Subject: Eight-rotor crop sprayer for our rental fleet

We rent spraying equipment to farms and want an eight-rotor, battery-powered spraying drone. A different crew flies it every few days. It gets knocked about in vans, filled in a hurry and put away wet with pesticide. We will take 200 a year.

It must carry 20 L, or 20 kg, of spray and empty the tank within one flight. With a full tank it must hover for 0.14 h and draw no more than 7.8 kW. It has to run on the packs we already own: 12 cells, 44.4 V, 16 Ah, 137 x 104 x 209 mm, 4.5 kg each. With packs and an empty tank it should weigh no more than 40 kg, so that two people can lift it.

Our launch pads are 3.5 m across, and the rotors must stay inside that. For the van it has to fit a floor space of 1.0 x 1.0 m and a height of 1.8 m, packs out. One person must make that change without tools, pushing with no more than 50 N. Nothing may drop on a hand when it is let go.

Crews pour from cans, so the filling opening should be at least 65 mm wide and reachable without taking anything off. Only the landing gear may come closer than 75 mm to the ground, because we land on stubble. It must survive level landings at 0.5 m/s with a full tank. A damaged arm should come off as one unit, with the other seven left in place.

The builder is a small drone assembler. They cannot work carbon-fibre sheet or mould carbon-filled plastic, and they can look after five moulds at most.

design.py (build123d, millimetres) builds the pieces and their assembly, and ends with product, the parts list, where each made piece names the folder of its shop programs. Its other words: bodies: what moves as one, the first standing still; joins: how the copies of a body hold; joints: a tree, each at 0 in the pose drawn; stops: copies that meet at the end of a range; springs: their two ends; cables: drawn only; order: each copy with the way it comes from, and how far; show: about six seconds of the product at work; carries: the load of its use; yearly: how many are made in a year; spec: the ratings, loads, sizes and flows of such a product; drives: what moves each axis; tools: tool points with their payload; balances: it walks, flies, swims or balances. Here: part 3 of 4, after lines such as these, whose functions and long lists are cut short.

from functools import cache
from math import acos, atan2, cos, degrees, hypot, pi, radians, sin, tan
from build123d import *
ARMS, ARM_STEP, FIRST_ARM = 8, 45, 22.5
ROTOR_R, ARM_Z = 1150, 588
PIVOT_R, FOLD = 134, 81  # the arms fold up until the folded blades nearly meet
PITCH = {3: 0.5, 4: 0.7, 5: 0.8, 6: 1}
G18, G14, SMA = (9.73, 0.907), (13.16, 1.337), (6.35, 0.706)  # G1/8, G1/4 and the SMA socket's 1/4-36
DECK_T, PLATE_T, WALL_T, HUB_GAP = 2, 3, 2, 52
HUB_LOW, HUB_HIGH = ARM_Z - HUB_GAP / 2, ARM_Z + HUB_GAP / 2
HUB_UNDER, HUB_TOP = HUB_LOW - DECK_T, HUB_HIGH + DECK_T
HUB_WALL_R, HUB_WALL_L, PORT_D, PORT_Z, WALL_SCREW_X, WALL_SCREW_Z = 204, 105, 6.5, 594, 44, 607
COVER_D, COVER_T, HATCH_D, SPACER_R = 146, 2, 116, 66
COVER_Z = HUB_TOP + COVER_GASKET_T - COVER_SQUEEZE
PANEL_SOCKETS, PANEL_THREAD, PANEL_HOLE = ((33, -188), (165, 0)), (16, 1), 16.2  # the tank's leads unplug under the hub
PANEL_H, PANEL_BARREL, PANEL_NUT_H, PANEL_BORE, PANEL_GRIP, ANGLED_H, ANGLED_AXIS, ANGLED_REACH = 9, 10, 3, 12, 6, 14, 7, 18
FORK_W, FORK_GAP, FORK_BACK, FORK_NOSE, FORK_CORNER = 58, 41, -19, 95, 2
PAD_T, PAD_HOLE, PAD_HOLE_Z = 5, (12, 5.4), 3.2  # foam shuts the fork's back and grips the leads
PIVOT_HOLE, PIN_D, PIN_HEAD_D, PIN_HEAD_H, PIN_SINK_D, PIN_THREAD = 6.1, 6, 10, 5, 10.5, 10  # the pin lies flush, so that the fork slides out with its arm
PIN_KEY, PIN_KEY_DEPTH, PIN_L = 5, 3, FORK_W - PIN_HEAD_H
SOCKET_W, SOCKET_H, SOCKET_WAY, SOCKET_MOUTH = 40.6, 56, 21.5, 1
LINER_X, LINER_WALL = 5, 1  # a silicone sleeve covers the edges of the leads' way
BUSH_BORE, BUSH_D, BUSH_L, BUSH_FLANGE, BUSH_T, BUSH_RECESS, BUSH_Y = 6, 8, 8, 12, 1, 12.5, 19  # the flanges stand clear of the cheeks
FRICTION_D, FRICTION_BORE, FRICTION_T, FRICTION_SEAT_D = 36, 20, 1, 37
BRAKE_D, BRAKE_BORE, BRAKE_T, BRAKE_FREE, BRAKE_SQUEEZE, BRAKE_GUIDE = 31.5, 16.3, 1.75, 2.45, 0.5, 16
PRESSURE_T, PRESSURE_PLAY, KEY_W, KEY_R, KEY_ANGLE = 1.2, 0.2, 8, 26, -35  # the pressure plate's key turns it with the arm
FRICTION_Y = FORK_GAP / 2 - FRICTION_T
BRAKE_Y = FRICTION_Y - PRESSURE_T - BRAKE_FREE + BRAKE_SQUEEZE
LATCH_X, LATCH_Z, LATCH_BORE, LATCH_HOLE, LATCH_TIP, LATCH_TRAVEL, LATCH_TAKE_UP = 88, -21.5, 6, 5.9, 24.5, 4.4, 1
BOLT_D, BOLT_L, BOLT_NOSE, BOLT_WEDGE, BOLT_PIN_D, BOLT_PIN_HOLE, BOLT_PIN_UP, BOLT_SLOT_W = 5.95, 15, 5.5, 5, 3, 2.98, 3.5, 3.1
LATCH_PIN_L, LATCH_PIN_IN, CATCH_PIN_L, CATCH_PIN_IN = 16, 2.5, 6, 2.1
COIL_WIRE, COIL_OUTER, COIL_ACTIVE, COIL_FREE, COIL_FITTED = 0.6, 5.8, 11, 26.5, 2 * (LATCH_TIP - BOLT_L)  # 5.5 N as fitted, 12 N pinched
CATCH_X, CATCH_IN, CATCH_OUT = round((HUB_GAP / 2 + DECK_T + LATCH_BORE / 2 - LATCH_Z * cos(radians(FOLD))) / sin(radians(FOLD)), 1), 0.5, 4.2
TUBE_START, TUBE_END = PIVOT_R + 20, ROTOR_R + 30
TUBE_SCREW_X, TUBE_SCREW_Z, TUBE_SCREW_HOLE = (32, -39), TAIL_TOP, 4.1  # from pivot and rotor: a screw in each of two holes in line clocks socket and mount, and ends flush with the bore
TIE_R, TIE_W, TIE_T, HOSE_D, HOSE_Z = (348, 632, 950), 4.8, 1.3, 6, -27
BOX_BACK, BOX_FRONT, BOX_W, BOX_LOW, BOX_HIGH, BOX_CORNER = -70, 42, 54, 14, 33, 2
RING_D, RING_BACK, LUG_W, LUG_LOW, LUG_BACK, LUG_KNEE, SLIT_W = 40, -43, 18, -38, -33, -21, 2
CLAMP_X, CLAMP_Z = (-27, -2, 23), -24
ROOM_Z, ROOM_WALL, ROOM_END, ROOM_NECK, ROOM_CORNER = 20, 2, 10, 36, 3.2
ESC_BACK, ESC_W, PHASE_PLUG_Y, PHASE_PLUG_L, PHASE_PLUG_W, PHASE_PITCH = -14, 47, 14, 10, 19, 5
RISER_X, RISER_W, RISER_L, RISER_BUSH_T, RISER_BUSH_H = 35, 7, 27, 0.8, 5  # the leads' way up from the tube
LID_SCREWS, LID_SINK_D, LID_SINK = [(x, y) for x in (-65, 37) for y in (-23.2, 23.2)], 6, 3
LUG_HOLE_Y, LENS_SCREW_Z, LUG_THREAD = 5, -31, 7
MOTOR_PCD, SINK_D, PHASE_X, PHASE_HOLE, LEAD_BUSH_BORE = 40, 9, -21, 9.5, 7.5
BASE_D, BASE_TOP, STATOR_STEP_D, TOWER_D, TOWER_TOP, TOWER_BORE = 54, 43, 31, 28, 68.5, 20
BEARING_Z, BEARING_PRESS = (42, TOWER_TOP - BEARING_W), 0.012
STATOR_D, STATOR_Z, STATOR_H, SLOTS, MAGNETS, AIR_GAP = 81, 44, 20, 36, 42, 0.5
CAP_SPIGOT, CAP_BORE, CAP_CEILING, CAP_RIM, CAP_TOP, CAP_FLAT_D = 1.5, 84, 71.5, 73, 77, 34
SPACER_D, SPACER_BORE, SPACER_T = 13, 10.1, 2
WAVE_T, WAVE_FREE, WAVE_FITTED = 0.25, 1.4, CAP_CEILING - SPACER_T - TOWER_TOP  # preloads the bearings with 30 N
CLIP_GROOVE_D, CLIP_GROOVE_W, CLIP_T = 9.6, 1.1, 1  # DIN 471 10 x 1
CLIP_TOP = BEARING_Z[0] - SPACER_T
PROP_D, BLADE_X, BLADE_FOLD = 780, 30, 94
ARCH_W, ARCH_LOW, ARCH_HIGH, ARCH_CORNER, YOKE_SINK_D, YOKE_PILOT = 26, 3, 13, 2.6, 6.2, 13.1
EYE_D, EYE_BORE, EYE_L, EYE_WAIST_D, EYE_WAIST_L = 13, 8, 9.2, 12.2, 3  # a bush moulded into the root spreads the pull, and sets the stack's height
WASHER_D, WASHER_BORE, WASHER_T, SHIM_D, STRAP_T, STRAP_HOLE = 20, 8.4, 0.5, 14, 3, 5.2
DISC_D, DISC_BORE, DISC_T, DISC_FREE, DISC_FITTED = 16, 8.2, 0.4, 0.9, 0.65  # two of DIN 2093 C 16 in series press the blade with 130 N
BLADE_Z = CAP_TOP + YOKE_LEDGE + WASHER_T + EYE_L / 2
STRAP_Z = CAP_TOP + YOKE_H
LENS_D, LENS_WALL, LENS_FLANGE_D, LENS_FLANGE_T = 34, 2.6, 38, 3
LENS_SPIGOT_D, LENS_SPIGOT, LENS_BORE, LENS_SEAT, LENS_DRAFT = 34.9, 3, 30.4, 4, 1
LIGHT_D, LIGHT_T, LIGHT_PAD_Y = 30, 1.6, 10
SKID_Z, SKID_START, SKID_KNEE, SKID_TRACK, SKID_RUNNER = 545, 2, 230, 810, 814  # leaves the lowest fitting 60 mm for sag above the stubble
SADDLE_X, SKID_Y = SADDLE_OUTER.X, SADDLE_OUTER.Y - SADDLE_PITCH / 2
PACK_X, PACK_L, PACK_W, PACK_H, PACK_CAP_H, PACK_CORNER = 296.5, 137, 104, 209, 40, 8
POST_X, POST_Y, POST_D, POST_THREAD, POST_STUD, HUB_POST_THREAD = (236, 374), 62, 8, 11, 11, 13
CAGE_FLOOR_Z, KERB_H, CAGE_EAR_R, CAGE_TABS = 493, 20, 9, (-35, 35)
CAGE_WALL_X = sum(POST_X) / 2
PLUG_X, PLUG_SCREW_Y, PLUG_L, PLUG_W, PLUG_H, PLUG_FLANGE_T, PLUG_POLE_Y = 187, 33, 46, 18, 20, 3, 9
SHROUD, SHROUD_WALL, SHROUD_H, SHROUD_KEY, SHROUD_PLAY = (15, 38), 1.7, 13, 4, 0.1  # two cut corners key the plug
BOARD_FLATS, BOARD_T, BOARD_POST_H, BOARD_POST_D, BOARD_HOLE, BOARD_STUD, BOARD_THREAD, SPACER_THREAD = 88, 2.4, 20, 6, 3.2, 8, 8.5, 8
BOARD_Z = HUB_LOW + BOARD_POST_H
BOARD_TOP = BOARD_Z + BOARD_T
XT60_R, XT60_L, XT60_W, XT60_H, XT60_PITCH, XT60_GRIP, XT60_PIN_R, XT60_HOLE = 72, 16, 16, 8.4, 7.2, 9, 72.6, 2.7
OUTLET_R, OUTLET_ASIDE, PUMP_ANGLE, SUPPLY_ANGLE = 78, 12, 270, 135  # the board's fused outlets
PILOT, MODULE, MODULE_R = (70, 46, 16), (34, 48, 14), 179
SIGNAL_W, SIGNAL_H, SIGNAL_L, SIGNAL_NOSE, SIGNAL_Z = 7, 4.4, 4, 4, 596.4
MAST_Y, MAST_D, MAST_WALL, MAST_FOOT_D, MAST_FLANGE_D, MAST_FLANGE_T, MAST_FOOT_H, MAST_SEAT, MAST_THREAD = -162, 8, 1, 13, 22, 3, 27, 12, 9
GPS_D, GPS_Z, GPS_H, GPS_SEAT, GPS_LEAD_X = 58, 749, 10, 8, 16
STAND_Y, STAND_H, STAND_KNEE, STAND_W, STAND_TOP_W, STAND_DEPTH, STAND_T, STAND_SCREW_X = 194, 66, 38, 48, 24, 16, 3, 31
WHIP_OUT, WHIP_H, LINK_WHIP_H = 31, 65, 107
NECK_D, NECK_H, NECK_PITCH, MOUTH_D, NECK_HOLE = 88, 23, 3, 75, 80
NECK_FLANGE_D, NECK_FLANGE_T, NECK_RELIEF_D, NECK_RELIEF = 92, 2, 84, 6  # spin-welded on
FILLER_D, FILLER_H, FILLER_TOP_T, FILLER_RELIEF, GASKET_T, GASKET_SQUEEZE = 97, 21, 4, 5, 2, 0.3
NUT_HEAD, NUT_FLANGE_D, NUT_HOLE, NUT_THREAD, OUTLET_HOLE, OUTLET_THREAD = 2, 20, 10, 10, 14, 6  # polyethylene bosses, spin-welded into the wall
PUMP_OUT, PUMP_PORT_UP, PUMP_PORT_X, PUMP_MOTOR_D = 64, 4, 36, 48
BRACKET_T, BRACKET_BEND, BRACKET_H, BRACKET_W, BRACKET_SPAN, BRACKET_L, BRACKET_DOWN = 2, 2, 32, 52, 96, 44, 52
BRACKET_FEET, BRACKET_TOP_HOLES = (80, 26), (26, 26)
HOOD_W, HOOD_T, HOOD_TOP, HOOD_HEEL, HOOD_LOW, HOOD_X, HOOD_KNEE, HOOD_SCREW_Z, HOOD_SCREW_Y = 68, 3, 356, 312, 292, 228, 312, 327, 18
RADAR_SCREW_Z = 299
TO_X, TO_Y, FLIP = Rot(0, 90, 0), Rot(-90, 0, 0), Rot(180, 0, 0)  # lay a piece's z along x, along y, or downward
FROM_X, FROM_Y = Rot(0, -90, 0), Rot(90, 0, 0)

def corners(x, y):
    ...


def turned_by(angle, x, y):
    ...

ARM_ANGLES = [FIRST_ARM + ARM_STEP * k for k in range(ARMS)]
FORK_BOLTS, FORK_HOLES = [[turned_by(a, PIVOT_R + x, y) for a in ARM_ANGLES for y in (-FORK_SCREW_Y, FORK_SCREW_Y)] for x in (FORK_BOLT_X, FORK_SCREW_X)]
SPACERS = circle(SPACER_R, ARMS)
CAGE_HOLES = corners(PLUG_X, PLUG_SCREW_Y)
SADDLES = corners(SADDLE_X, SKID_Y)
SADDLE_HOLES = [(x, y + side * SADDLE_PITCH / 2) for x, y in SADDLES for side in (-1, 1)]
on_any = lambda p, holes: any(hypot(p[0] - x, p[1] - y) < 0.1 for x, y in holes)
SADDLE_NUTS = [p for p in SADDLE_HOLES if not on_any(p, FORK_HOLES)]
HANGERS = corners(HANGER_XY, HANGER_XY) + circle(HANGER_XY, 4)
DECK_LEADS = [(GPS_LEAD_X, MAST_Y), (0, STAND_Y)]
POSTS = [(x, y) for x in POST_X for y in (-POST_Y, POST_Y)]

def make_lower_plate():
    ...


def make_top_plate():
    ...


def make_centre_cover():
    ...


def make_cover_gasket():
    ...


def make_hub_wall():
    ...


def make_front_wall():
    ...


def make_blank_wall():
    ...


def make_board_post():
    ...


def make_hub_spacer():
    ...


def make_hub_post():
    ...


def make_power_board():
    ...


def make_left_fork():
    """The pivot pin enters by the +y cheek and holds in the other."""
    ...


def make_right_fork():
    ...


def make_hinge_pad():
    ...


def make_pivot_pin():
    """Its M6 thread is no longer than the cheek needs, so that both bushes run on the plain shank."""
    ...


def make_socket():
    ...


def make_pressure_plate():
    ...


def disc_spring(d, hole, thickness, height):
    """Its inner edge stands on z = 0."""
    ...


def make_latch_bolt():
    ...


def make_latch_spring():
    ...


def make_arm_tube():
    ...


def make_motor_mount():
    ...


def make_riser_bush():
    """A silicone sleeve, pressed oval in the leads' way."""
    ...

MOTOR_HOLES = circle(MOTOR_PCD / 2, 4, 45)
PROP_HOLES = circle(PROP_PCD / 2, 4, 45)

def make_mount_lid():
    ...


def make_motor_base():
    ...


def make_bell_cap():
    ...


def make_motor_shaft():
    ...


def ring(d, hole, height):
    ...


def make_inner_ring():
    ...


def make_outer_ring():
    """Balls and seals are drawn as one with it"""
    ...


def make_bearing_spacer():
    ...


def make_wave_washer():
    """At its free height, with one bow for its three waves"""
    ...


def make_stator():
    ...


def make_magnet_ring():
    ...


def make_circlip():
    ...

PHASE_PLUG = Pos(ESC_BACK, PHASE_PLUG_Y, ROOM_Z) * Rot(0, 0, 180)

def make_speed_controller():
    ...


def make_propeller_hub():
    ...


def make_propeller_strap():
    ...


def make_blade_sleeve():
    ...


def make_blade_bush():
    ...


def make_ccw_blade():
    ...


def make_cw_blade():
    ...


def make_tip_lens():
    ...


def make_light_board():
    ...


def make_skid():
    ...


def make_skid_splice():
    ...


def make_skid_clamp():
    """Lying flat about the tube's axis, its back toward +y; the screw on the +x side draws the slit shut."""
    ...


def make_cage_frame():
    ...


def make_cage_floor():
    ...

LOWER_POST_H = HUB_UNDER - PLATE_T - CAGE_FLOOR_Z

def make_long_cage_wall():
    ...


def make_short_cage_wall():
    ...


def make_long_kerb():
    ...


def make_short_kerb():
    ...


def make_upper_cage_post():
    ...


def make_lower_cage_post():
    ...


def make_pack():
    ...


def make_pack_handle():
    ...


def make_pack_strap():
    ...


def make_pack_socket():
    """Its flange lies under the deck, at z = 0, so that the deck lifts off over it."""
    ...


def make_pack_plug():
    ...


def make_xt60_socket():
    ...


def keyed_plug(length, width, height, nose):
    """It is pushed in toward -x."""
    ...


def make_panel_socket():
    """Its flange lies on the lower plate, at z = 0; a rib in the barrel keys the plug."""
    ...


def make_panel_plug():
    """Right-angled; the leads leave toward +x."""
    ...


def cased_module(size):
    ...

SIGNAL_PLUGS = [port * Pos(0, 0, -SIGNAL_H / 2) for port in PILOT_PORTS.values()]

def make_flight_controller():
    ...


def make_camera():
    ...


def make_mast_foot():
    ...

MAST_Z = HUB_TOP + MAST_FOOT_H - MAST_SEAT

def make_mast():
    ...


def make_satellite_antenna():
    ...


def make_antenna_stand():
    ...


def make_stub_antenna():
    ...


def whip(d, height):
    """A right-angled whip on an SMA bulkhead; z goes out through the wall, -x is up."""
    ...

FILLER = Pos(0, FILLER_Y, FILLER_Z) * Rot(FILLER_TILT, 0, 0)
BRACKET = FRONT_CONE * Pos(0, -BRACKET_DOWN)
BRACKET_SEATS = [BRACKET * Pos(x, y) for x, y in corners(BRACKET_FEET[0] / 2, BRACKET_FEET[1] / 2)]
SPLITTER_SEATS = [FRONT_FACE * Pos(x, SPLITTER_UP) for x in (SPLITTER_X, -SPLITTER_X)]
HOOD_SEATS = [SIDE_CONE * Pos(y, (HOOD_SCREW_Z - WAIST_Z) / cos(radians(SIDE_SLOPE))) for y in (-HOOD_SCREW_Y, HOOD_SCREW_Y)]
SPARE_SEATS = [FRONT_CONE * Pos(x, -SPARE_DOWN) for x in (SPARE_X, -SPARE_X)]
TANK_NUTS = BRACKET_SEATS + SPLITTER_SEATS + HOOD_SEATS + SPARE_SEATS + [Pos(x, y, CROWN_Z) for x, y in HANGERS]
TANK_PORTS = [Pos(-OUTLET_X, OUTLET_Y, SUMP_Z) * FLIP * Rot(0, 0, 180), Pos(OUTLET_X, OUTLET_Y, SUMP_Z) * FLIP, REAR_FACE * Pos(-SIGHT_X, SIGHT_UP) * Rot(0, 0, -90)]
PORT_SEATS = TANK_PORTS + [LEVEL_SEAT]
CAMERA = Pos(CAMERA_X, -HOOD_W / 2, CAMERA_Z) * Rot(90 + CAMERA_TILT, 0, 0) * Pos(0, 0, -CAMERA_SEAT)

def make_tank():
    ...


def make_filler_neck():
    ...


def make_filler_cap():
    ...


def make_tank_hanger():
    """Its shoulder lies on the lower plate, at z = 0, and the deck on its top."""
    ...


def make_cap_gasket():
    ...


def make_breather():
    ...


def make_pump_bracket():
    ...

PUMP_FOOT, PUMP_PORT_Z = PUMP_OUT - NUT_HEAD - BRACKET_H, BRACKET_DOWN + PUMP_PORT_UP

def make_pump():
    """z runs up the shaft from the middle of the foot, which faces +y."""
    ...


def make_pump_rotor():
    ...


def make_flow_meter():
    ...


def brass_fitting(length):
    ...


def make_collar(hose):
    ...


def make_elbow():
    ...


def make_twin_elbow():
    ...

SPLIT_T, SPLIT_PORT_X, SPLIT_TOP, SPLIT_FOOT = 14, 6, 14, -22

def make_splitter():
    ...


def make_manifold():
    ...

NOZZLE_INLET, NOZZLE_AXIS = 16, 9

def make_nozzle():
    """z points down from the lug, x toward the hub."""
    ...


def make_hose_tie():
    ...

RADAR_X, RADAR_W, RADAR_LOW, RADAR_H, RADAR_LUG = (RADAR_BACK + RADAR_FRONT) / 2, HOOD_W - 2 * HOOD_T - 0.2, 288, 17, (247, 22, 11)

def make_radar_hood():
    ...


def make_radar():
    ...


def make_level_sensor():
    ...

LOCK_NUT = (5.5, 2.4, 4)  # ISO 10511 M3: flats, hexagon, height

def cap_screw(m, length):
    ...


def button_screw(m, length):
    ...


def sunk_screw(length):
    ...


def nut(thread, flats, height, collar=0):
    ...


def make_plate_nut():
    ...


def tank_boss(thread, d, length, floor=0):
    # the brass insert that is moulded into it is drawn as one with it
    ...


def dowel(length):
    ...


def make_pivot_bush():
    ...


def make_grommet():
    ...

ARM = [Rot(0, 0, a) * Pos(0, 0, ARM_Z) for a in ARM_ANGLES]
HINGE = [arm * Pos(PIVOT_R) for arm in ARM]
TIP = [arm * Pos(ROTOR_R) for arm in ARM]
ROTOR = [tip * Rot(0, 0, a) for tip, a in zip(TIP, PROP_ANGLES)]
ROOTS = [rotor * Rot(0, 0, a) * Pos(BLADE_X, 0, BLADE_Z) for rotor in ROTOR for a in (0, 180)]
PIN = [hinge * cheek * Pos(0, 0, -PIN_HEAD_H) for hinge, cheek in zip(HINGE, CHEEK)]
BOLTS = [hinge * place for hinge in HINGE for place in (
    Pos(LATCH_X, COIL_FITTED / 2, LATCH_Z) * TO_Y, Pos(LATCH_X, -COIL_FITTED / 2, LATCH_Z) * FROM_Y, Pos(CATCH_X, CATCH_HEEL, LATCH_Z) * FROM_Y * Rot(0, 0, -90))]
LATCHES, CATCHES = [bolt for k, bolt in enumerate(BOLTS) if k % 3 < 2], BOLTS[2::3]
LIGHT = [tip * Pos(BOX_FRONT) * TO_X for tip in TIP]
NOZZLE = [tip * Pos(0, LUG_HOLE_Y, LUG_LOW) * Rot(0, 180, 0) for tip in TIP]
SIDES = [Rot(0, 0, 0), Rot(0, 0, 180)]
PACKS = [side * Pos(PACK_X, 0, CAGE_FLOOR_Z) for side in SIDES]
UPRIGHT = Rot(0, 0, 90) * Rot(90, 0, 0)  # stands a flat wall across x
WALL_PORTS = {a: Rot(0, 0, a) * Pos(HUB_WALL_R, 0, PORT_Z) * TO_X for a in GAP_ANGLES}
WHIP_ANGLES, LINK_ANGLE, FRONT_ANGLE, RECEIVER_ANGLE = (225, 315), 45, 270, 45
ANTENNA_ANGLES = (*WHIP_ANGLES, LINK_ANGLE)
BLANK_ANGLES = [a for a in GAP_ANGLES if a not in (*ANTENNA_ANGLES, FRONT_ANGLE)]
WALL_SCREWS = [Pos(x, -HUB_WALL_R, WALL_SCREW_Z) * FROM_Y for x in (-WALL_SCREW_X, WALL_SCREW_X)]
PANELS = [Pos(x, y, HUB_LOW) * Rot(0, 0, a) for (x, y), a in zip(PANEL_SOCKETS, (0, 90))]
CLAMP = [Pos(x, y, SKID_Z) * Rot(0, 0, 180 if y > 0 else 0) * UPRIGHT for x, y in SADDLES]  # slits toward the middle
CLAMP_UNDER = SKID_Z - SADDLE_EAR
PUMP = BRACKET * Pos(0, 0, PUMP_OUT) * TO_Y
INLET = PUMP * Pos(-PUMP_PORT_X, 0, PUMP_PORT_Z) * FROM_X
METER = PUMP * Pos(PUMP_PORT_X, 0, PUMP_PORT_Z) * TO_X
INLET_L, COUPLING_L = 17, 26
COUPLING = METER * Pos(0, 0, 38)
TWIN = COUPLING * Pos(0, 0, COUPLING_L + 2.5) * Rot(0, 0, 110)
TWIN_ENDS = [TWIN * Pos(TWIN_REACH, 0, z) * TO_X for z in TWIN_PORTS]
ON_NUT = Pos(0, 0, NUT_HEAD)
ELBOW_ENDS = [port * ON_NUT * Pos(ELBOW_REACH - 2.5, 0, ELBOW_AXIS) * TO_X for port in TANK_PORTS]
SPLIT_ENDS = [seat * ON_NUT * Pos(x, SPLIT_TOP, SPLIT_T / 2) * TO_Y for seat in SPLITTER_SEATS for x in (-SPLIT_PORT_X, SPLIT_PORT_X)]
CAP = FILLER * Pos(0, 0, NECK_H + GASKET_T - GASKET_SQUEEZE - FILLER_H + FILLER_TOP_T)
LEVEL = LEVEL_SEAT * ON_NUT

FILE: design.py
STAND = Pos(0, STAND_Y, HUB_TOP)
FRAME_TOP, FRAME_UNDER = HUB_TOP + PLATE_T, HUB_UNDER - PLATE_T


def spot(place, x=0, y=0, z=0):
    return [round(v, 3) for v in (place * Pos(x, y, z)).position]


def way(place, x=0, y=0, z=1):
    return [round(v, 6) for v in (place * Pos(x, y, z)).position - place.position]


if __name__ == "__main__":
    def copies(piece, places):
        return [place * piece for place in places]

    def on_each(frames, *places):
        return [frame * place for frame in frames for place in places]

    def at_height(z, points, turn=Location()):
        return [Pos(x, y, z) * turn for x, y in points]

    def cage_walls(z, long):
        walls = [Pos(CAGE_WALL_X, y, z) * FROM_Y for y in (-POST_Y, POST_Y)] if long else [Pos(POST_X[1], 0, z) * UPRIGHT]
        return on_each(SIDES, *walls)

    def hub_walls(*angles):
        return [Rot(0, 0, a) * Pos(HUB_WALL_R, 0, HUB_LOW) * UPRIGHT for a in angles]

    stand_feet = [(x, STAND_Y) for x in (-STAND_SCREW_X, STAND_SCREW_X)]
    ears = on_each(HINGE, Pos(0, BUSH_Y) * TO_Y, Pos(0, -BUSH_Y) * FROM_Y)
    bearings = on_each(TIP, *[Pos(0, 0, z) for z in BEARING_Z])
    assembly = Compound(children=[
        Pos(0, 0, HUB_UNDER) * make_lower_plate(),  # Lower plate-1
        Pos(0, 0, HUB_HIGH) * make_top_plate(),  # Top plate-1
        Pos(0, 0, COVER_Z) * make_centre_cover(),  # Centre cover-1
        Pos(0, 0, HUB_TOP) * make_cover_gasket(),  # Cover gasket-1
        *copies(make_hub_wall(), hub_walls(*ANTENNA_ANGLES)),  # Hub wall
        *copies(make_blank_wall(), hub_walls(*BLANK_ANGLES)),  # Blank wall
        hub_walls(FRONT_ANGLE)[0] * make_front_wall(),  # Front wall-1
        *copies(button_screw(3, 8), on_each(WALL_SCREWS, Pos(0, 0, WALL_T / 2))),  # Wall screw
        *copies(nut(3, *LOCK_NUT), on_each(WALL_SCREWS, Pos(0, 0, -WALL_T / 2) * FLIP)),  # Wall nut
        *copies(make_board_post(), at_height(HUB_LOW, SPACERS)),  # Board post
        *copies(make_hub_spacer(), at_height(BOARD_TOP, SPACERS)),  # Hub spacer
        *copies(make_hub_post(), at_height(HUB_LOW, CAGE_HOLES)),  # Hub post
        *copies(button_screw(3, 8), at_height(HUB_UNDER, SPACERS, FLIP)),  # Board post screw
        *copies(button_screw(3, 12), at_height(COVER_Z + COVER_T, SPACERS)),  # Cover screw
        *copies(make_grommet(), at_height(HUB_TOP, DECK_LEADS)),  # Grommet
        *copies(make_panel_socket(), PANELS),  # Panel socket
        *copies(nut(PANEL_THREAD[0], 19, PANEL_NUT_H), on_each(PANELS, Pos(0, 0, -DECK_T - PANEL_NUT_H))),  # Panel nut
        *copies(make_panel_plug(), on_each(PANELS, Pos(0, 0, -PANEL_BARREL))),  # Panel plug
        *copies(make_left_fork(), HINGE[::2]),  # Left fork
        *copies(make_right_fork(), HINGE[1::2]),  # Right fork
        *copies(cap_screw(4, 60), at_height(HUB_TOP, FORK_BOLTS)),  # Fork bolt
        *copies(make_plate_nut(), at_height(HUB_UNDER, FORK_BOLTS, FLIP) + at_height(HUB_LOW, SADDLE_NUTS)),  # Plate nut
        *copies(button_screw(4, 12), at_height(HUB_TOP, FORK_HOLES)),  # Upper fork screw
        *copies(button_screw(4, 12), at_height(HUB_UNDER, [p for p in FORK_HOLES if not on_any(p, SADDLE_HOLES)], FLIP)),  # Lower fork screw
        *copies(make_socket(), HINGE),  # Socket
        *copies(make_pivot_bush(), ears),  # Pivot bush
        *copies(ring(FRICTION_D, FRICTION_BORE, FRICTION_T), on_each(HINGE, Pos(0, FRICTION_Y) * TO_Y, Pos(0, -FRICTION_Y) * FROM_Y)),  # Friction ring
        *copies(disc_spring(BRAKE_D, BRAKE_BORE, BRAKE_T, BRAKE_FREE - BRAKE_SQUEEZE), on_each(HINGE, Pos(0, BRAKE_Y) * TO_Y)),  # Hinge spring
        *copies(make_pressure_plate(), on_each(HINGE, Pos(0, FRICTION_Y - PRESSURE_T) * TO_Y)),  # Pressure plate
        *copies(make_pivot_pin(), PIN),  # Pivot pin
        *copies(ring(SOCKET_WAY + 0.1, SOCKET_WAY - 2 * LINER_WALL, TUBE_START - PIVOT_R - LINER_X), on_each(HINGE, Pos(LINER_X) * TO_X)),  # Socket liner
        *copies(make_hinge_pad(), on_each(HINGE, Pos(FORK_BACK - PAD_T) * UPRIGHT)),  # Hinge pad
        *copies(make_latch_bolt(), BOLTS),  # Latch bolt
        *copies(make_latch_spring(), on_each([bolt for k, bolt in enumerate(BOLTS) if k % 3], FLIP)),  # Latch spring
        *copies(dowel(LATCH_PIN_L), on_each(LATCHES, Pos(-LATCH_PIN_IN, 0, BOLT_PIN_UP) * TO_X)),  # Latch pin
        *copies(dowel(CATCH_PIN_L), on_each(CATCHES, Pos(-CATCH_PIN_IN, 0, BOLT_PIN_UP) * TO_X)),  # Catch pin
        *copies(make_arm_tube(), on_each(ARM, Pos(TUBE_START))),  # Arm tube
        *copies(button_screw(4, 6), on_each(ARM, *[Pos(r + x, 0, TUBE_SCREW_Z) for r, x in zip((PIVOT_R, ROTOR_R), TUBE_SCREW_X)])),  # Tube screw
        *copies(make_hose_tie(), on_each(ARM, *[Pos(r) for r in TIE_R])),  # Hose tie
        *copies(make_motor_mount(), TIP),  # Motor mount
        *copies(cap_screw(4, 16), on_each(TIP, *[Pos(x, LUG_W / 2, CLAMP_Z) * TO_Y for x in CLAMP_X])),  # Clamp screw
        *copies(make_riser_bush(), on_each(TIP, Pos(RISER_X, 0, ROOM_Z))),  # Riser bush
        *copies(make_speed_controller(), on_each(TIP, Pos(0, 0, ROOM_Z))),  # Speed controller
        *copies(keyed_plug(PHASE_PLUG_L, PHASE_PLUG_W, XT60_H, 7), on_each(TIP, PHASE_PLUG)),  # Motor plug
        *copies(make_mount_lid(), TIP),  # Mount lid
        *copies(cap_screw(3, 20), on_each(TIP, *at_height(BOX_LOW + LID_SINK, LID_SCREWS, FLIP))),  # Lid screw
        *copies(make_motor_base(), TIP),  # Motor base
        *copies(sunk_screw(10), on_each(TIP, *at_height(BOX_HIGH, MOTOR_HOLES, FLIP))),  # Motor screw
        *copies(ring(PHASE_HOLE + 0.1, LEAD_BUSH_BORE, BASE_TOP - BOX_HIGH - 2), on_each(TIP, Pos(PHASE_X, 0, BOX_HIGH))),  # Lead bush
        *copies(make_stator(), on_each(TIP, Pos(0, 0, STATOR_Z))),  # Stator
        *copies(make_outer_ring(), bearings),  # Bearing outer ring
        *copies(make_inner_ring(), bearings),  # Bearing inner ring

        *copies(make_bearing_spacer(), on_each(TIP, Pos(0, 0, CLIP_TOP), Pos(0, 0, CAP_CEILING - SPACER_T))),  # Bearing spacer
        *copies(make_wave_washer(), on_each(TIP, Pos(0, 0, TOWER_TOP + (WAVE_FITTED - WAVE_FREE) / 2))),  # Wave washer
        *copies(make_circlip(), on_each(ROTOR, Pos(0, 0, CLIP_TOP - CLIP_T))),  # Circlip
        *copies(make_motor_shaft(), ROTOR),  # Motor shaft
        *copies(make_magnet_ring(), ROTOR),  # Magnet ring
        *copies(make_bell_cap(), ROTOR),  # Bell cap
        *copies(make_propeller_hub(), on_each(ROTOR, Pos(0, 0, CAP_TOP))),  # Propeller hub
        *copies(cap_screw(3, 8), on_each(ROTOR, *at_height(CAP_TOP + ARCH_LOW, PROP_HOLES))),  # Propeller screw
        *copies(make_blade_sleeve(), on_each(ROOTS, Pos(0, 0, -EYE_L / 2 - WASHER_T))),  # Blade sleeve
        *copies(ring(WASHER_D, WASHER_BORE, WASHER_T), on_each(ROOTS, Pos(0, 0, -EYE_L / 2 - WASHER_T))),  # Lower blade washer
        *copies(ring(SHIM_D, EYE_BORE + 0.1, WASHER_T), on_each(ROOTS, Pos(0, 0, EYE_L / 2))),  # Upper blade washer
        *copies(disc_spring(DISC_D, DISC_BORE, DISC_T, DISC_FREE), on_each(ROOTS, *[Pos(0, 0, EYE_L / 2 + WASHER_T + DISC_FITTED) * turn * Pos(0, 0, -DISC_FREE) for turn in (Location(), FLIP)])),  # Blade spring
        *copies(make_blade_bush(), ROOTS),  # Blade bush
        *copies(make_cw_blade(), [root for k, root in enumerate(ROOTS) if k % 4 < 2]),  # CW blade
        *copies(make_ccw_blade(), [root for k, root in enumerate(ROOTS) if k % 4 >= 2]),  # CCW blade
        *copies(make_propeller_strap(), on_each(ROTOR, Pos(0, 0, STRAP_Z))),  # Propeller strap
        *copies(button_screw(5, 22), on_each(ROOTS, Pos(0, 0, STRAP_Z + STRAP_T - BLADE_Z))),  # Blade screw
        *copies(make_tip_lens(), LIGHT),  # Tip lens
        *copies(make_light_board(), on_each(LIGHT, Pos(0, 0, LENS_SEAT - LIGHT_T))),  # Light board
        *copies(button_screw(3, 8), on_each(LIGHT, Pos(-LENS_SCREW_Z, LUG_HOLE_Y, LENS_FLANGE_T))),  # Lens screw
        *copies(make_nozzle(), NOZZLE),  # Nozzle
        *copies(make_collar(HOSE_D), on_each(NOZZLE, Pos(NOZZLE_INLET - 2.5, 0, NOZZLE_AXIS) * TO_X)),  # Nozzle collar
        *copies(make_skid(), SIDES),  # Skid
        *copies(make_skid_clamp(), CLAMP),  # Skid clamp
        *copies(make_skid_splice(), at_height(SKID_Z, [(0, SKID_Y), (0, -SKID_Y)], TO_X)),  # Skid splice
        *copies(cap_screw(4, 35), at_height(CLAMP_UNDER, [p for p in SADDLE_HOLES if on_any(p, FORK_HOLES)], FLIP)),  # Skid screw
        *copies(cap_screw(4, 30), at_height(CLAMP_UNDER, SADDLE_NUTS, FLIP)),  # Pinch screw
        *copies(make_cage_frame(), on_each(SIDES, Pos(0, 0, FRAME_UNDER), Pos(0, 0, HUB_TOP))),  # Cage frame
        *copies(make_cage_floor(), on_each(SIDES, Pos(0, 0, CAGE_FLOOR_Z - PLATE_T))),  # Cage floor
        *copies(make_upper_cage_post(), on_each(SIDES, *at_height(HUB_UNDER, POSTS))),  # Upper cage post
        *copies(make_lower_cage_post(), on_each(SIDES, *at_height(CAGE_FLOOR_Z, POSTS))),  # Lower cage post
        *copies(make_long_cage_wall(), cage_walls(HUB_UNDER, True)),  # Long cage wall
        *copies(make_short_cage_wall(), cage_walls(HUB_UNDER, False)),  # Short cage wall
        *copies(make_long_kerb(), cage_walls(CAGE_FLOOR_Z, True)),  # Long kerb
        *copies(make_short_kerb(), cage_walls(CAGE_FLOOR_Z, False)),  # Short kerb
        *copies(button_screw(4, 12), on_each(SIDES, *at_height(FRAME_TOP, POSTS))),  # Cage top screw
        *copies(button_screw(4, 12), on_each(SIDES, *at_height(CAGE_FLOOR_Z - PLATE_T, POSTS, FLIP))),  # Cage floor screw
        *copies(button_screw(4, 20), at_height(FRAME_TOP, CAGE_HOLES)),  # Socket screw
        *copies(button_screw(4, 20), at_height(FRAME_UNDER - PLUG_FLANGE_T, CAGE_HOLES, FLIP)),  # Manifold screw
        *copies(make_pack(), PACKS),  # Pack
        *copies(make_pack_handle(), on_each(PACKS, Pos(0, 0, PACK_H))),  # Pack handle
        *copies(make_pack_strap(), PACKS),  # Pack strap
        *copies(make_pack_socket(), on_each(SIDES, Pos(PLUG_X, 0, HUB_HIGH))),  # Pack socket
        *copies(make_pack_plug(), on_each(SIDES, Pos(PLUG_X, 0, HUB_HIGH + SHROUD_H))),  # Pack plug
        Pos(0, 0, BOARD_Z) * make_power_board(),  # Power board-1
        *copies(make_xt60_socket(), [Rot(0, 0, a) * Pos(XT60_R, 0, BOARD_TOP) for a in ARM_ANGLES]),  # Arm socket
        *copies(keyed_plug(XT60_GRIP, XT60_W, XT60_H, 7), [Rot(0, 0, a) * Pos(XT60_R + XT60_L, 0, BOARD_TOP) for a in ARM_ANGLES]),  # Arm plug
        Location() * make_flight_controller(),  # Flight controller-1
        *copies(keyed_plug(SIGNAL_L, SIGNAL_W, SIGNAL_H, SIGNAL_NOSE), SIGNAL_PLUGS),  # Signal plug
        Rot(0, 0, RECEIVER_ANGLE) * Pos(MODULE_R, 0, HUB_LOW) * cased_module(MODULE),  # Receiver-1
        Rot(0, 0, SUPPLY_ANGLE) * Pos(MODULE_R, 0, HUB_LOW) * cased_module(MODULE),  # Power module-1
        CAMERA * make_camera(),  # Camera-1
        *copies(whip(5, WHIP_H), [WALL_PORTS[a] * Pos(0, 0, WALL_T / 2) for a in WHIP_ANGLES]),  # Whip antenna
        WALL_PORTS[LINK_ANGLE] * Pos(0, 0, WALL_T / 2) * whip(12, LINK_WHIP_H),  # Link antenna-1
        *copies(nut(SMA[0], 8, 2), [WALL_PORTS[a] * Pos(0, 0, -WALL_T / 2) * FLIP for a in ANTENNA_ANGLES] + [STAND * Pos(0, 0, STAND_H - STAND_T) * FLIP]),  # Antenna nut
        Pos(0, MAST_Y, HUB_TOP) * make_mast_foot(),  # Mast foot-1
        Pos(0, MAST_Y, HUB_HIGH) * FLIP * button_screw(4, 10),  # Mast screw-1
        Pos(0, MAST_Y, MAST_Z) * make_mast(),  # Mast-1
        Pos(0, MAST_Y, GPS_Z) * make_satellite_antenna(),  # Satellite antenna-1
        STAND * make_antenna_stand(),  # Antenna stand-1
        STAND * Pos(0, 0, STAND_H) * make_stub_antenna(),  # Stub antenna-1
        *copies(button_screw(3, 12), at_height(HUB_TOP + STAND_T, stand_feet)),  # Stand screw
        *copies(nut(3, *LOCK_NUT), at_height(HUB_HIGH, stand_feet, FLIP)),  # Stand nut
        Location() * make_tank(),  # Tank-1
        *copies(tank_boss(4, NUT_HOLE, NUT_THREAD, floor=2), TANK_NUTS),  # Tank nut M4
        *copies(tank_boss(G18[0], OUTLET_HOLE, OUTLET_THREAD), PORT_SEATS),  # Port bush
        *copies(make_tank_hanger(), at_height(HUB_LOW, HANGERS)),  # Tank hanger
        *copies(cap_screw(4, 70), at_height(HUB_TOP, HANGERS)),  # Tank screw
        FILLER * make_filler_neck(),  # Filler neck-1
        CAP * make_filler_cap(),  # Filler cap-1
        FILLER * Pos(0, 0, NECK_H - GASKET_SQUEEZE) * make_cap_gasket(),  # Cap gasket-1
        CAP * Pos(0, 0, FILLER_H) * make_breather(),  # Breather-1
        *copies(make_elbow(), on_each(TANK_PORTS, ON_NUT)),  # Elbow
        *copies(make_collar(8), ELBOW_ENDS),  # Elbow collar
        LEVEL * make_level_sensor(),  # Level sensor-1
        BRACKET * ON_NUT * make_pump_bracket(),  # Pump bracket-1
        *copies(button_screw(4, 10), on_each(BRACKET_SEATS, Pos(0, 0, NUT_HEAD + BRACKET_T))),  # Bracket screw
        *copies(button_screw(4, 8), on_each([BRACKET], *at_height(NUT_HEAD + BRACKET_H - BRACKET_T, corners(BRACKET_TOP_HOLES[0] / 2, BRACKET_TOP_HOLES[1] / 2), FLIP))),  # Pump screw
        *copies(button_screw(4, 8), on_each(SPARE_SEATS, ON_NUT)),  # Blanking screw
        PUMP * make_pump(),  # Pump-1
        PUMP * make_pump_rotor(),  # Pump rotor-1
        INLET * brass_fitting(INLET_L),  # Inlet strainer-1
        METER * make_flow_meter(),  # Flow meter-1
        COUPLING * brass_fitting(COUPLING_L),  # Coupling-1
        COUPLING * Pos(0, 0, COUPLING_L) * make_collar(8),  # Coupling collar-1
        TWIN * make_twin_elbow(),  # Twin elbow-1
        *copies(make_collar(8), TWIN_ENDS),  # Twin collar
        *copies(make_splitter(), on_each(SPLITTER_SEATS, ON_NUT)),  # Splitter
        *copies(make_collar(HOSE_D), SPLIT_ENDS),  # Splitter collar
        *copies(button_screw(4, 20), on_each(SPLITTER_SEATS, Pos(0, 0, NUT_HEAD + SPLIT_T))),  # Splitter screw
        *copies(make_manifold(), on_each(SIDES, Pos(0, 0, FRAME_UNDER))),  # Manifold
        Location() * make_radar_hood(),  # Radar hood-1
        *copies(button_screw(4, 10), on_each(HOOD_SEATS, Pos(0, 0, NUT_HEAD + HOOD_T))),  # Hood screw
        Location() * make_radar(),  # Radar-1
        *copies(button_screw(3, 8), [Pos(RADAR_X, side * HOOD_W / 2, RADAR_SCREW_Z) * turn for side, turn in ((1, TO_Y), (-1, FROM_Y))]),  # Radar screw
    ])


GOLD, SILVER, BLACK_AL, CARBON, STAINLESS = "#e39a1e anodised aluminium", "aluminium", "#17171a anodised aluminium", "#1c1d20 plastic", "stainless steel"
ALLOY, LAMINATE, BLACK, BLUE = "aluminium 6061-T6", "phenolic laminate", "black plastic", "#2438c8 plastic"


def made(name, material, finish, **more):
    return {name: {"folder": name.lower().replace(" ", "_"), "material": material, "finish": finish, **more}}


def bought(name, sold_as, material, finish, grams, *threads, **more):
    return {name: {"bought": sold_as, "material": material, "finish": finish, "grams": grams, **({"threads": list(threads)} if threads else {}), **more}}


def standard(size, finish, *names):
    return {name: {"bought": size, "finish": finish} for name in names}


def thread(male, size, place, length):
    """A thread that starts at a place and runs down its z."""
    d, pitch = size if isinstance(size, tuple) else (size, PITCH[size])
    return {"male": male, "d": d, "pitch": pitch, "from": spot(place), "to": spot(place, z=-length)}


HERE = Location()
MOTOR_KIT = "frameless outrunner motor 8120, 36 slots, 42 magnets, 120 KV, 44.4 V, 30 A, 60 A peak"
PUMP_UNIT = "diaphragm pump with brushless motor 44.4 V 60 W, 5 L/min, 10 bar, with driver and pressure switch, IP65"
PACK_UNIT = "lithium polymer battery pack 12S 44.4 V 16 Ah 25C, with protection board and thermistor"
NOZZLE_UNIT = "spray nozzle 110-01 with anti-drip valve, M4 stud, 6 mm push-in"
ELBOW_UNIT, COUPLING_UNIT = "swivel elbow G1/8, 8 mm push-in, 10 bar", "brass coupling G1/4, 8 mm push-in, 10 bar"
TWIN_UNIT, SPLITTER_UNIT = "twin stem elbow, 8 mm push-in, 10 bar", "Y splitter 8 to 2 x 6 mm push-in, with fixing hole, 10 bar"
DARK, MILKY = "#202022 blackened stainless steel", "#e2e5f2 plastic"
pieces = {
    **made("Lower plate", ALLOY, BLACK_AL), **made("Top plate", ALLOY, "#74777c anodised aluminium"), **made("Centre cover", LAMINATE, "#74777c plastic"),
    **made("Cover gasket", "rubber EPDM", "black rubber"), **made("Hinge pad", "foam", "black rubber"),
    **made("Latch bolt", "stainless steel 303", STAINLESS), **made("Latch spring", "stainless steel 304", STAINLESS), **made("Pressure plate", "stainless steel 304", STAINLESS),
    **made("Blade bush", ALLOY, BLACK_AL), **made("Blank wall", LAMINATE, CARBON), **made("Front wall", LAMINATE, CARBON),
    **made("Hub wall", LAMINATE, CARBON), **made("Board post", ALLOY, SILVER), **made("Hub spacer", ALLOY, SILVER), **made("Hub post", ALLOY, SILVER),
    **made("Left fork", ALLOY, GOLD), **made("Right fork", ALLOY, GOLD), **made("Socket", ALLOY, GOLD), **made("Motor mount", ALLOY, SILVER), **made("Mount lid", ALLOY, SILVER),
    **made("Pivot pin", "stainless steel 303", STAINLESS, threads=[thread(True, 6, Pos(0, 0, PIN_THREAD - PIN_L), PIN_THREAD)]), **made("Blade sleeve", "stainless steel 303", STAINLESS),
    **made("Motor base", ALLOY, SILVER), **made("Bell cap", ALLOY, SILVER), **made("Motor shaft", "stainless steel 303", STAINLESS),
    **made("Bearing spacer", "stainless steel 303", STAINLESS), **made("Propeller hub", ALLOY, BLACK_AL), **made("Propeller strap", ALLOY, BLACK_AL),
    **made("CW blade", "PBT-GF30", "#7d828a plastic"), **made("CCW blade", "PBT-GF30", "#7d828a plastic"),
    **made("Tip lens", "PC", "#a8f0cc plastic"), **made("Light board", "FR4", "white plastic"), **made("Power board", "FR4", BLACK),
    **made("Skid", ALLOY, "white paint"), **made("Skid splice", ALLOY, SILVER), **made("Skid clamp", ALLOY, BLACK_AL),
    **made("Cage frame", LAMINATE, CARBON), **made("Cage floor", LAMINATE, CARBON), **made("Long cage wall", LAMINATE, CARBON),
    **made("Short cage wall", LAMINATE, CARBON), **made("Long kerb", LAMINATE, CARBON), **made("Short kerb", LAMINATE, CARBON),
    **made("Upper cage post", ALLOY, SILVER, threads=[thread(True, 4, HERE, POST_STUD)]),
    **made("Lower cage post", ALLOY, SILVER, threads=[thread(False, 4, Pos(0, 0, LOWER_POST_H), POST_THREAD), thread(False, 4, FLIP, POST_THREAD)]),
    **made("Mast foot", ALLOY, BLACK_AL), **made("Mast", ALLOY, SILVER), **made("Antenna stand", "PA12", BLACK),
    **made("Tank", "HDPE", MILKY), **made("Filler neck", "HDPE", MILKY, threads=[thread(True, (NECK_D, NECK_PITCH), Pos(0, 0, NECK_H), NECK_H - NECK_FLANGE_T - NECK_RELIEF)]),
    **made("Filler cap", "acetal (POM)", BLACK, threads=[thread(False, (NECK_D, NECK_PITCH), FLIP, FILLER_H - FILLER_TOP_T - FILLER_RELIEF)]),
    **made("Cap gasket", "rubber EPDM", "black rubber"), **made("Tank hanger", ALLOY, BLACK_AL),
    **made("Pump bracket", "aluminium 5052-H32", BLACK_AL), **made("Radar hood", "PA12", BLACK),
    **bought("Arm tube", "carbon fibre tube 35 x 32, cut to length", "carbon fibre", "#3a3c40 plastic", 255),
    **bought("Pivot bush", "flanged plain bush 6 x 8 x 8, flange 12, plastic", "filled pa6 with solid lubricant", "dark grey plastic", 0.35),
    **bought("Friction ring", "phenolic laminate washer 20 x 36 x 1", LAMINATE, "brown plastic", 0.95),
    **bought("Hinge spring", "disc spring DIN 2093 A, 31.5 x 16.3 x 1.75, 3870 N, stainless", "stainless spring steel 301", STAINLESS, 7.84),  # drawn as fitted
    **bought("Socket liner", "silicone sleeve 21.5 x 19.5 x 15", "silicone", "black rubber", 1.1),
    **bought("Wave washer", "wave washer 10.2 x 12.8 x 0.25, 1.4 high, 30 N at 1.0, stainless", "stainless spring steel 301", STAINLESS, 0.1, flexible=True),
    **bought("Blade spring", "disc spring DIN 2093 C, 16 x 8.2 x 0.4, 154 N, stainless", "stainless spring steel 301", STAINLESS, 0.47, flexible=True),
    **bought("Hose tie", "double-loop cable tie 4.8 x 200, nylon", "pa66", BLACK, 1.4),
    **bought("Speed controller", "potted brushless speed controller 12S 44.4 V 80 A, sensorless, with MR60 socket and 5 V lamp output", "FR4", "dark grey plastic", 65),
    **bought("Motor plug", "MR60 three-pole keyed plug, 60 A", "PA6", "#f0c030 plastic", 4),
    **bought("Stator", MOTOR_KIT, "copper", "copper", 340), **bought("Magnet ring", MOTOR_KIT, "steel", "black paint", 150),
    **standard("BEARING 6900", "steel", "Bearing outer ring", "Bearing inner ring"),  # stainless and sealed
    **bought("Lead bush", "silicone sleeve 9.5 x 7.5 x 8", "silicone", "black rubber", 0.3), **bought("Riser bush", "silicone sleeve 20 x 18.4 x 5", "silicone", "black rubber", 0.3),
    **bought("Circlip", "shaft circlip DIN 471 10 x 1, groove 9.6 x 1.1", "stainless spring steel 301", STAINLESS, 0.4, flexible=True),
    **bought("Lower blade washer", "nylon washer 8.4 x 20 x 0.5", "PA6", BLACK, 0.15), **bought("Upper blade washer", "shim ring DIN 988 8 x 14 x 0.5, stainless", "stainless spring steel 301", STAINLESS, 0.4),
    **bought("Nozzle", NOZZLE_UNIT, "stainless steel 316", DARK, 12, thread(True, 4, HERE, 5)), **bought("Nozzle collar", NOZZLE_UNIT, "pom", BLACK, 0.3),
    **bought("Grommet", "rubber grommet for a 5 mm hole, 5 x 2, 2 mm panel", "rubber", "black rubber", 0.2, flexible=True),
    **bought("Panel socket", "keyed circular panel socket M16, 12 poles, 60 V 5 A, IP67", "PA6", BLACK, 8, thread(True, PANEL_THREAD, HERE, PANEL_BARREL)),
    **bought("Panel nut", "panel nut M16 x 1, nylon", "PA6", BLACK, 0.5, thread(False, PANEL_THREAD, Pos(0, 0, PANEL_NUT_H), PANEL_NUT_H)),
    **bought("Panel plug", "keyed right-angled push-pull plug M16, 12 poles, 60 V 5 A, IP67", "PA6", BLACK, 12),
    **bought("Signal plug", "keyed sealed signal plug, 4 to 6 poles, 3 A", "PA6", "white plastic", 0.3),
    **bought("Pack", PACK_UNIT, "ABS", "#c4c8cc plastic", 4480), **bought("Pack handle", PACK_UNIT, "PP", BLACK, 20),
    **bought("Pack strap", "hook-and-loop strap 25 x 700 with buckle", "fabric", "black fabric", 20, flexible=True),
    **bought("Pack socket", "keyed two-pole anti-spark panel connector with shrouded pins, 150 A, 300 A peak", "PA6", "#f0c030 plastic", 22),
    **bought("Pack plug", "keyed two-pole anti-spark plug with recessed sleeves, 150 A, 300 A peak", "PA6", "#f0c030 plastic", 25),
    **bought("Arm socket", "XT60PW board socket, 60 A", "PA6", "#f0c030 plastic", 4), **bought("Arm plug", "XT60 plug, 60 A", "PA6", "#f0c030 plastic", 4),
    **bought("Flight controller", "sprayer flight controller 5 V 4 W with gyroscopes, accelerometers and barometer, IP65, on foam tape", "aluminium", BLACK_AL, 85),
    **bought("Receiver", "radio receiver with telemetry and video link 5 V 2 W, IP65", "ABS", BLACK, 35),
    **bought("Power module", "potted power module 44.4 V to 5 V 3 A, with voltage sensing and fuse", "aluminium", BLACK_AL, 40),
    **bought("Camera", "video camera 19 x 19, 5 V 1 W, IP67", "ABS", BLACK, 9),
    **bought("Whip antenna", "whip antenna 2.4 GHz on a right-angled SMA bulkhead", "ABS", BLACK, 9, thread(True, SMA, HERE, 8)),
    **bought("Link antenna", "video antenna 5.8 GHz on a right-angled SMA bulkhead", "ABS", BLACK, 16, thread(True, SMA, HERE, 8)),
    **bought("Stub antenna", "helical RTK antenna with receiver on an SMA bulkhead", "ABS", BLACK, 35, thread(True, SMA, HERE, 9)),
    **bought("Antenna nut", "SMA panel nut 1/4-36", "brass", "nickel", 0.4, thread(False, SMA, Pos(0, 0, 2), 2)),
    **bought("Satellite antenna", "satellite antenna with compass 5 V, for an 8 mm mast", "ASA", "white plastic", 40),
    **bought("Tank nut M4", "closed spin-weld boss, polyethylene, with brass insert M4", "HDPE", MILKY, 3, thread(False, 4, ON_NUT, NUT_THREAD)),
    **bought("Port bush", "spin-weld port G1/8, polyethylene", "HDPE", MILKY, 1, thread(False, G18, ON_NUT, OUTLET_THREAD)),
    **bought("Breather", "breather valve M6", "PP", BLACK, 1, thread(True, 6, HERE, 6)),
    **bought("Elbow", ELBOW_UNIT, "pbt", BLACK, 13, thread(True, G18, HERE, 6)), **bought("Elbow collar", ELBOW_UNIT, "pom", BLUE, 0.4),
    **bought("Level sensor", "capacitive level probe G1/8, 6 x 290, PTFE-sheathed, 5 V, IP67", "PTFE", BLACK, 35, thread(True, G18, HERE, OUTLET_THREAD)),
    **bought("Pump", PUMP_UNIT, "PP", BLACK, 430, *[thread(False, 4, Pos(x, PUMP_FOOT, z) * TO_Y, 8) for x, z in corners(BRACKET_TOP_HOLES[0] / 2, BRACKET_TOP_HOLES[1] / 2)],
             thread(False, G14, Pos(PUMP_PORT_X, 0, PUMP_PORT_Z) * TO_X, 10), thread(False, G14, Pos(-PUMP_PORT_X, 0, PUMP_PORT_Z) * FROM_X, 10)),
    **bought("Pump rotor", PUMP_UNIT, "stainless steel 304", "black paint", 110),
    **bought("Inlet strainer", "brass fitting G1/4 with gauze strainer, 8 mm push-in", "brass", "brass", 22, thread(True, G14, HERE, 8)),
    **bought("Flow meter", "turbine flow meter G1/4, 0.3 to 6 L/min, 5 V", "pom", BLACK, 35, thread(True, G14, HERE, 8), thread(False, G14, Pos(0, 0, 38), 10)),
    **bought("Coupling", COUPLING_UNIT, "brass", "brass", 28, thread(True, G14, HERE, 8)), **bought("Coupling collar", COUPLING_UNIT, "pom", BLUE, 0.4),
    **bought("Twin elbow", TWIN_UNIT, "pbt", BLACK, 14), **bought("Twin collar", TWIN_UNIT, "pom", BLUE, 0.4),
    **bought("Splitter", SPLITTER_UNIT, "pbt", BLACK, 12), **bought("Splitter collar", SPLITTER_UNIT, "pom", BLUE, 0.3),
    **bought("Manifold", "hose manifold 4 x 6 mm push-in, 10 bar", "pbt", BLACK, 22),
    **bought("Radar", "terrain radar 24 GHz, 5 V 2 W, CAN, IP67", "PC", BLACK, 75,
             *[thread(False, 3, Pos(RADAR_X, side * RADAR_W / 2, RADAR_SCREW_Z) * turn, 7) for side, turn in ((1, TO_Y), (-1, FROM_Y))]),
    # Every screw in a metal thread, and the pivot pin, goes in with medium threadlocker.
    **standard("ISO7380 M3x8", STAINLESS, "Lens screw", "Radar screw", "Wall screw", "Board post screw"),
    **standard("ISO7380 M3x12", STAINLESS, "Cover screw", "Stand screw"), **standard("ISO7380 M4x8", STAINLESS, "Pump screw", "Blanking screw"),
    **standard("ISO7380 M4x10", STAINLESS, "Mast screw", "Bracket screw", "Hood screw"),
    **standard("ISO7380 M4x12", STAINLESS, "Upper fork screw", "Lower fork screw", "Cage top screw", "Cage floor screw"),
    **standard("ISO7380 M4x20", STAINLESS, "Socket screw", "Manifold screw", "Splitter screw"), **standard("ISO7380 M4x6", STAINLESS, "Tube screw"),
    **standard("ISO7380 M5x22", STAINLESS, "Blade screw"), **standard("ISO4762 M4x70", STAINLESS, "Tank screw"),
    **standard("ISO4762 M3x8", STAINLESS, "Propeller screw"), **standard("ISO4762 M3x20", STAINLESS, "Lid screw"),
    **standard("ISO4762 M4x16", DARK, "Clamp screw"), **standard("ISO4762 M4x30", DARK, "Pinch screw"), **standard("ISO4762 M4x35", DARK, "Skid screw"),
    **standard("ISO4762 M4x60", STAINLESS, "Fork bolt"), **standard("CLINCH M4", "zinc steel", "Plate nut"),
    **standard("ISO2338 3x16", STAINLESS, "Latch pin"), **standard("ISO2338 3x6", STAINLESS, "Catch pin"),
    **standard("ISO10642 M4x10", STAINLESS, "Motor screw"), **standard("ISO10511 M3", STAINLESS, "Stand nut", "Wall nut"),
}
pieces["Hub spacer"]["threads"] = [thread(True, 3, HERE, BOARD_STUD)]
pieces["Board post"]["threads"] = [thread(False, 3, end, BOARD_THREAD) for end in (Pos(0, 0, BOARD_POST_H), FLIP)]


def nth(name, k, each=1):
    """The copies of a piece that belong to arm (or side) k."""
    return [f"{name}-{k * each + i + 1}" for i in range(each)]


def one(name, k):
    return f"{name}-{k + 1}"


def every(name, count):
    return nth(name, 0, count)


def fork_of(k):
    return one("Right fork" if k % 2 else "Left fork", k // 2)


def blades_of(k):
    return nth("CCW blade" if k % 2 else "CW blade", k // 2, 2)


N = range(ARMS)
PLATE_NUTS = every("Plate nut", len(FORK_BOLTS) + len(SADDLE_NUTS))
bodies = {"frame": []}
joins, joints, stops, drives, springs = [], [], [], [], []
for k in N:
    arm, rotor, fold, socket = f"arm {k + 1}", f"rotor {k + 1}", f"fold {k + 1}", one("Socket", k)
    bodies[arm] = [copy for name, each in {
        "Socket": 1, "Pivot bush": 2, "Friction ring": 2, "Hinge spring": 1, "Pressure plate": 1, "Socket liner": 1, "Latch spring": 2, "Arm tube": 1, "Tube screw": 2, "Hose tie": 3,
        "Motor mount": 1, "Clamp screw": 3, "Speed controller": 1, "Motor plug": 1, "Mount lid": 1, "Lid screw": 4, "Motor base": 1, "Motor screw": 4, "Stator": 1,
        "Bearing outer ring": 2, "Tip lens": 1, "Light board": 1, "Lens screw": 1, "Nozzle": 1, "Nozzle collar": 1, "Lead bush": 1, "Riser bush": 1}.items() for copy in nth(name, k, each)]
    bodies[rotor] = [copy for name, each in {
        "Bell cap": 1, "Magnet ring": 1, "Motor shaft": 1, "Bearing inner ring": 2, "Bearing spacer": 2, "Wave washer": 1, "Circlip": 1, "Propeller hub": 1, "Propeller screw": 4,
        "Blade sleeve": 2, "Lower blade washer": 2, "Upper blade washer": 2, "Blade spring": 4, "Propeller strap": 1, "Blade screw": 2}.items() for copy in nth(name, k, each)]
    joins += [[one(a, k), one(b, k), how] for a, b, how in (
        ("Arm tube", "Socket", "glue"), ("Motor mount", "Arm tube", "clamp"), ("Speed controller", "Motor mount", "glue"), ("Stator", "Motor base", "glue"),
        ("Magnet ring", "Bell cap", "glue"), ("Motor shaft", "Bell cap", "press"), ("Circlip", "Motor shaft", "snap"), ("Light board", "Tip lens", "glue"),
        ("Lead bush", "Motor base", "press"), ("Riser bush", "Motor mount", "press"), ("Socket liner", "Socket", "press"), ("Arm plug", "Arm socket", "press"),
        ("Motor plug", "Speed controller", "press"))]
    joins += [[copy, one(seat, k), how] for name, each, seat, how in (
        ("Pivot bush", 2, "Socket", "press"), ("Bearing outer ring", 2, "Motor base", "press"), ("Hose tie", 3, "Arm tube", "tie")) for copy in nth(name, k, each)]
    joins += [[copy, seat, "glue"] for copy, seat in zip(nth("Friction ring", k, 2), (one("Pressure plate", k), socket))]
    joins += [[one("Arm socket", k), "Power board-1", "solder"], [one("Hinge pad", k), fork_of(k), "glue"]]
    sliders, places = [f"latch {k + 1}a", f"latch {k + 1}b", f"catch {k + 1}"], BOLTS[3 * k:3 * k + 3]
    pinched = {name: -LATCH_TRAVEL for name in sliders[:2]}
    joints += [
        {"name": fold, "type": "hinge", "on": "frame", "moves": arm, "at": spot(HINGE[k]), "axis": way(HINGE[k], 0, -1, 0), "range": [0, FOLD],
         "after": pinched, "holds_by": [nth("Friction ring", k, 2)[0], fork_of(k)]},
        {"name": rotor, "type": "hinge", "on": arm, "moves": rotor, "at": spot(TIP[k], z=STATOR_Z), "axis": [0, 0, 1]}]
    stops += [{"joint": fold, "at": 0, "between": [socket, fork_of(k)]}, {"joint": fold, "at": FOLD, "between": [socket, "Top plate-1"]}]
    for name, place, bolt, pin in zip(sliders, places, nth("Latch bolt", k, 3), nth("Latch pin", k, 2) + nth("Catch pin", k)):
        bodies[name] = [bolt, pin]
        joins.append([pin, bolt, "press"])
        slide = {"name": name, "type": "slide", "on": arm, "moves": name, "at": spot(place), "axis": way(place)}
        if name in pinched:
            joints.append({**slide, "range": [-LATCH_TRAVEL, 0]})
            stops += [{"joint": name, "at": -LATCH_TRAVEL, "between": [pin, socket]}, {"joint": name, "at": 0, "between": [bolt, fork_of(k)]}]
        else:
            joints.append({**slide, "range": [-CATCH_IN, CATCH_OUT], "after": {**pinched, fold: FOLD}})
            stops += [{"joint": name, "at": end, "between": [pin, socket]} for end in (-CATCH_IN, CATCH_OUT)]
    springs += [{"copy": copy, "from": [seat, spot(places[i], z=-COIL_FITTED)], "to": [sliders[i], spot(places[i])]}
                for copy, seat, i in zip(nth("Latch spring", k, 2), (sliders[0], arm), (1, 2))]
    drives.append({"joint": rotor, "by": [one("Stator", k), one("Magnet ring", k)], "rated": 2.4, "peak": 4.5, "speed": 28800, "brake": False})
    for i, (copy, bush) in enumerate(zip(blades_of(k), nth("Blade bush", k, 2))):
        name = f"blade {k + 1}{'ab'[i]}"
        bodies[name] = [copy, bush]
        joins.append([copy, bush, "overmould"])
        joints.append({"name": name, "type": "hinge", "on": rotor, "moves": name, "at": spot(ROOTS[2 * k + i]), "axis": [0, 0, 1], "range": [-BLADE_FOLD, BLADE_FOLD],
                       "holds_by": [one("Upper blade washer", 2 * k + i), bush]})
bodies["pump shaft"], bodies["filler cap"] = ["Pump rotor-1"], ["Filler cap-1", "Cap gasket-1", "Breather-1"]
joints += [{"name": "pump", "type": "hinge", "on": "frame", "moves": "pump shaft", "at": spot(PUMP), "axis": way(PUMP)},
           {"name": "filler", "type": "screw", "on": "frame", "moves": "filler cap", "at": spot(CAP), "axis": way(CAP), "pitch": NECK_PITCH, "range": [0, 2160], "comes_out": True}]
drives.append({"joint": "pump", "by": ["Pump-1", "Pump rotor-1"], "rated": 0.15, "peak": 0.3, "speed": 18000, "brake": False})
joins += [[a, b, how] for a, b, how in (
    ("Flight controller-1", "Power board-1", "glue"), ("Receiver-1", "Lower plate-1", "glue"), ("Power module-1", "Lower plate-1", "glue"),
    ("Camera-1", "Radar hood-1", "glue"), ("Mast-1", "Mast foot-1", "glue"), ("Satellite antenna-1", "Mast-1", "glue"),
    ("Filler neck-1", "Tank-1", "weld"), ("Twin elbow-1", "Coupling-1", "press"), ("Cap gasket-1", "Filler cap-1", "snap"))]
joins += [[copy, "Tank-1", "weld"] for copy in every("Tank nut M4", len(TANK_NUTS)) + every("Port bush", len(PORT_SEATS))]

joins += [[copy, "Lower plate-1", "press"] for copy in PLATE_NUTS]
joins += [[copy, "Top plate-1", "snap"] for copy in every("Grommet", len(DECK_LEADS))]
joins += [[copy, "Flight controller-1", "press"] for copy in every("Signal plug", len(SIGNAL_PLUGS))]
joins += [[one("Skid clamp", i), "Skid-1" if x > 0 else "Skid-2", "clamp"] for i, (x, y) in enumerate(SADDLES)]
for side in (0, 1):
    joins += [[copy, one("Cage floor", side), "glue"] for copy in nth("Long kerb", side, 2) + nth("Short kerb", side)]
    joins += [[one("Pack strap", side), one(name, side), "tie"] for name in ("Pack", "Cage floor")]
    joins += [[one(f"{name} plug", side), one(f"{name} socket", side), "press"] for name in ("Pack", "Panel")]



def laid(body, points, radius, place=HERE):
    """Stations along a path with round corners, each with its heading; a short leg is shared by its two corners."""
    points = [Vector(spot(place, *p)) for p in points]
    headings = [(b - a).normalized() for a, b in zip(points, points[1:])]
    turns = [0, *[tan(radians(a.get_angle(b)) / 2) for a, b in zip(headings, headings[1:])], 0]
    room = [(b - a).length / max(s + t, 1e-9) for a, b, s, t in zip(points, points[1:], turns, turns[1:])]
    stations = [(points[0], headings[0])]
    for k, (corner, before, after) in enumerate(zip(points[1:], headings, headings[1:])):
        reach = min(radius, room[k], room[k + 1]) * turns[k + 1]
        bulge = reach * tan(radians(before.get_angle(after)) / 4)
        middle = [(corner + (after - before).normalized() * bulge, (before + after).normalized())] if before.dot(after) < 0.3 else []
        stations += [(corner - before * reach, before), *middle, (corner + after * reach, after)]
    stations.append((points[-1], headings[-1]))
    kept = [s for s, t in zip(stations, stations[1:]) if (t[0] - s[0]).dot(s[1]) > 0.5] + stations[-1:]
    return [[body, [round(v, 2) for v in at], [round(v, 4) for v in heading]] for at, heading in kept]


def cable(d, finish, *runs):
    return {"d": d, "finish": finish, "through": [station for run in runs for station in run]}


def lead(d, points, finish="black rubber", place=HERE):
    return cable(d, finish, laid("frame", points, BEND * d, place))


def hose(d, points):
    return cable(d, HOSE, laid("frame", points, HOSE_BEND))


def polar(angle, r, z, aside=0):
    return (*turned_by(angle, r, aside), z)


def round_hub(start, end, z):
    """The way round the hub from one gap to another, over the arms' leads."""
    step = ARM_STEP if end > start else -ARM_STEP
    return [polar(a, 110, z) for a in range(start, end + step, step)]


def out_of(place, *distances):
    return [tuple(spot(place, z=d)) for d in distances]
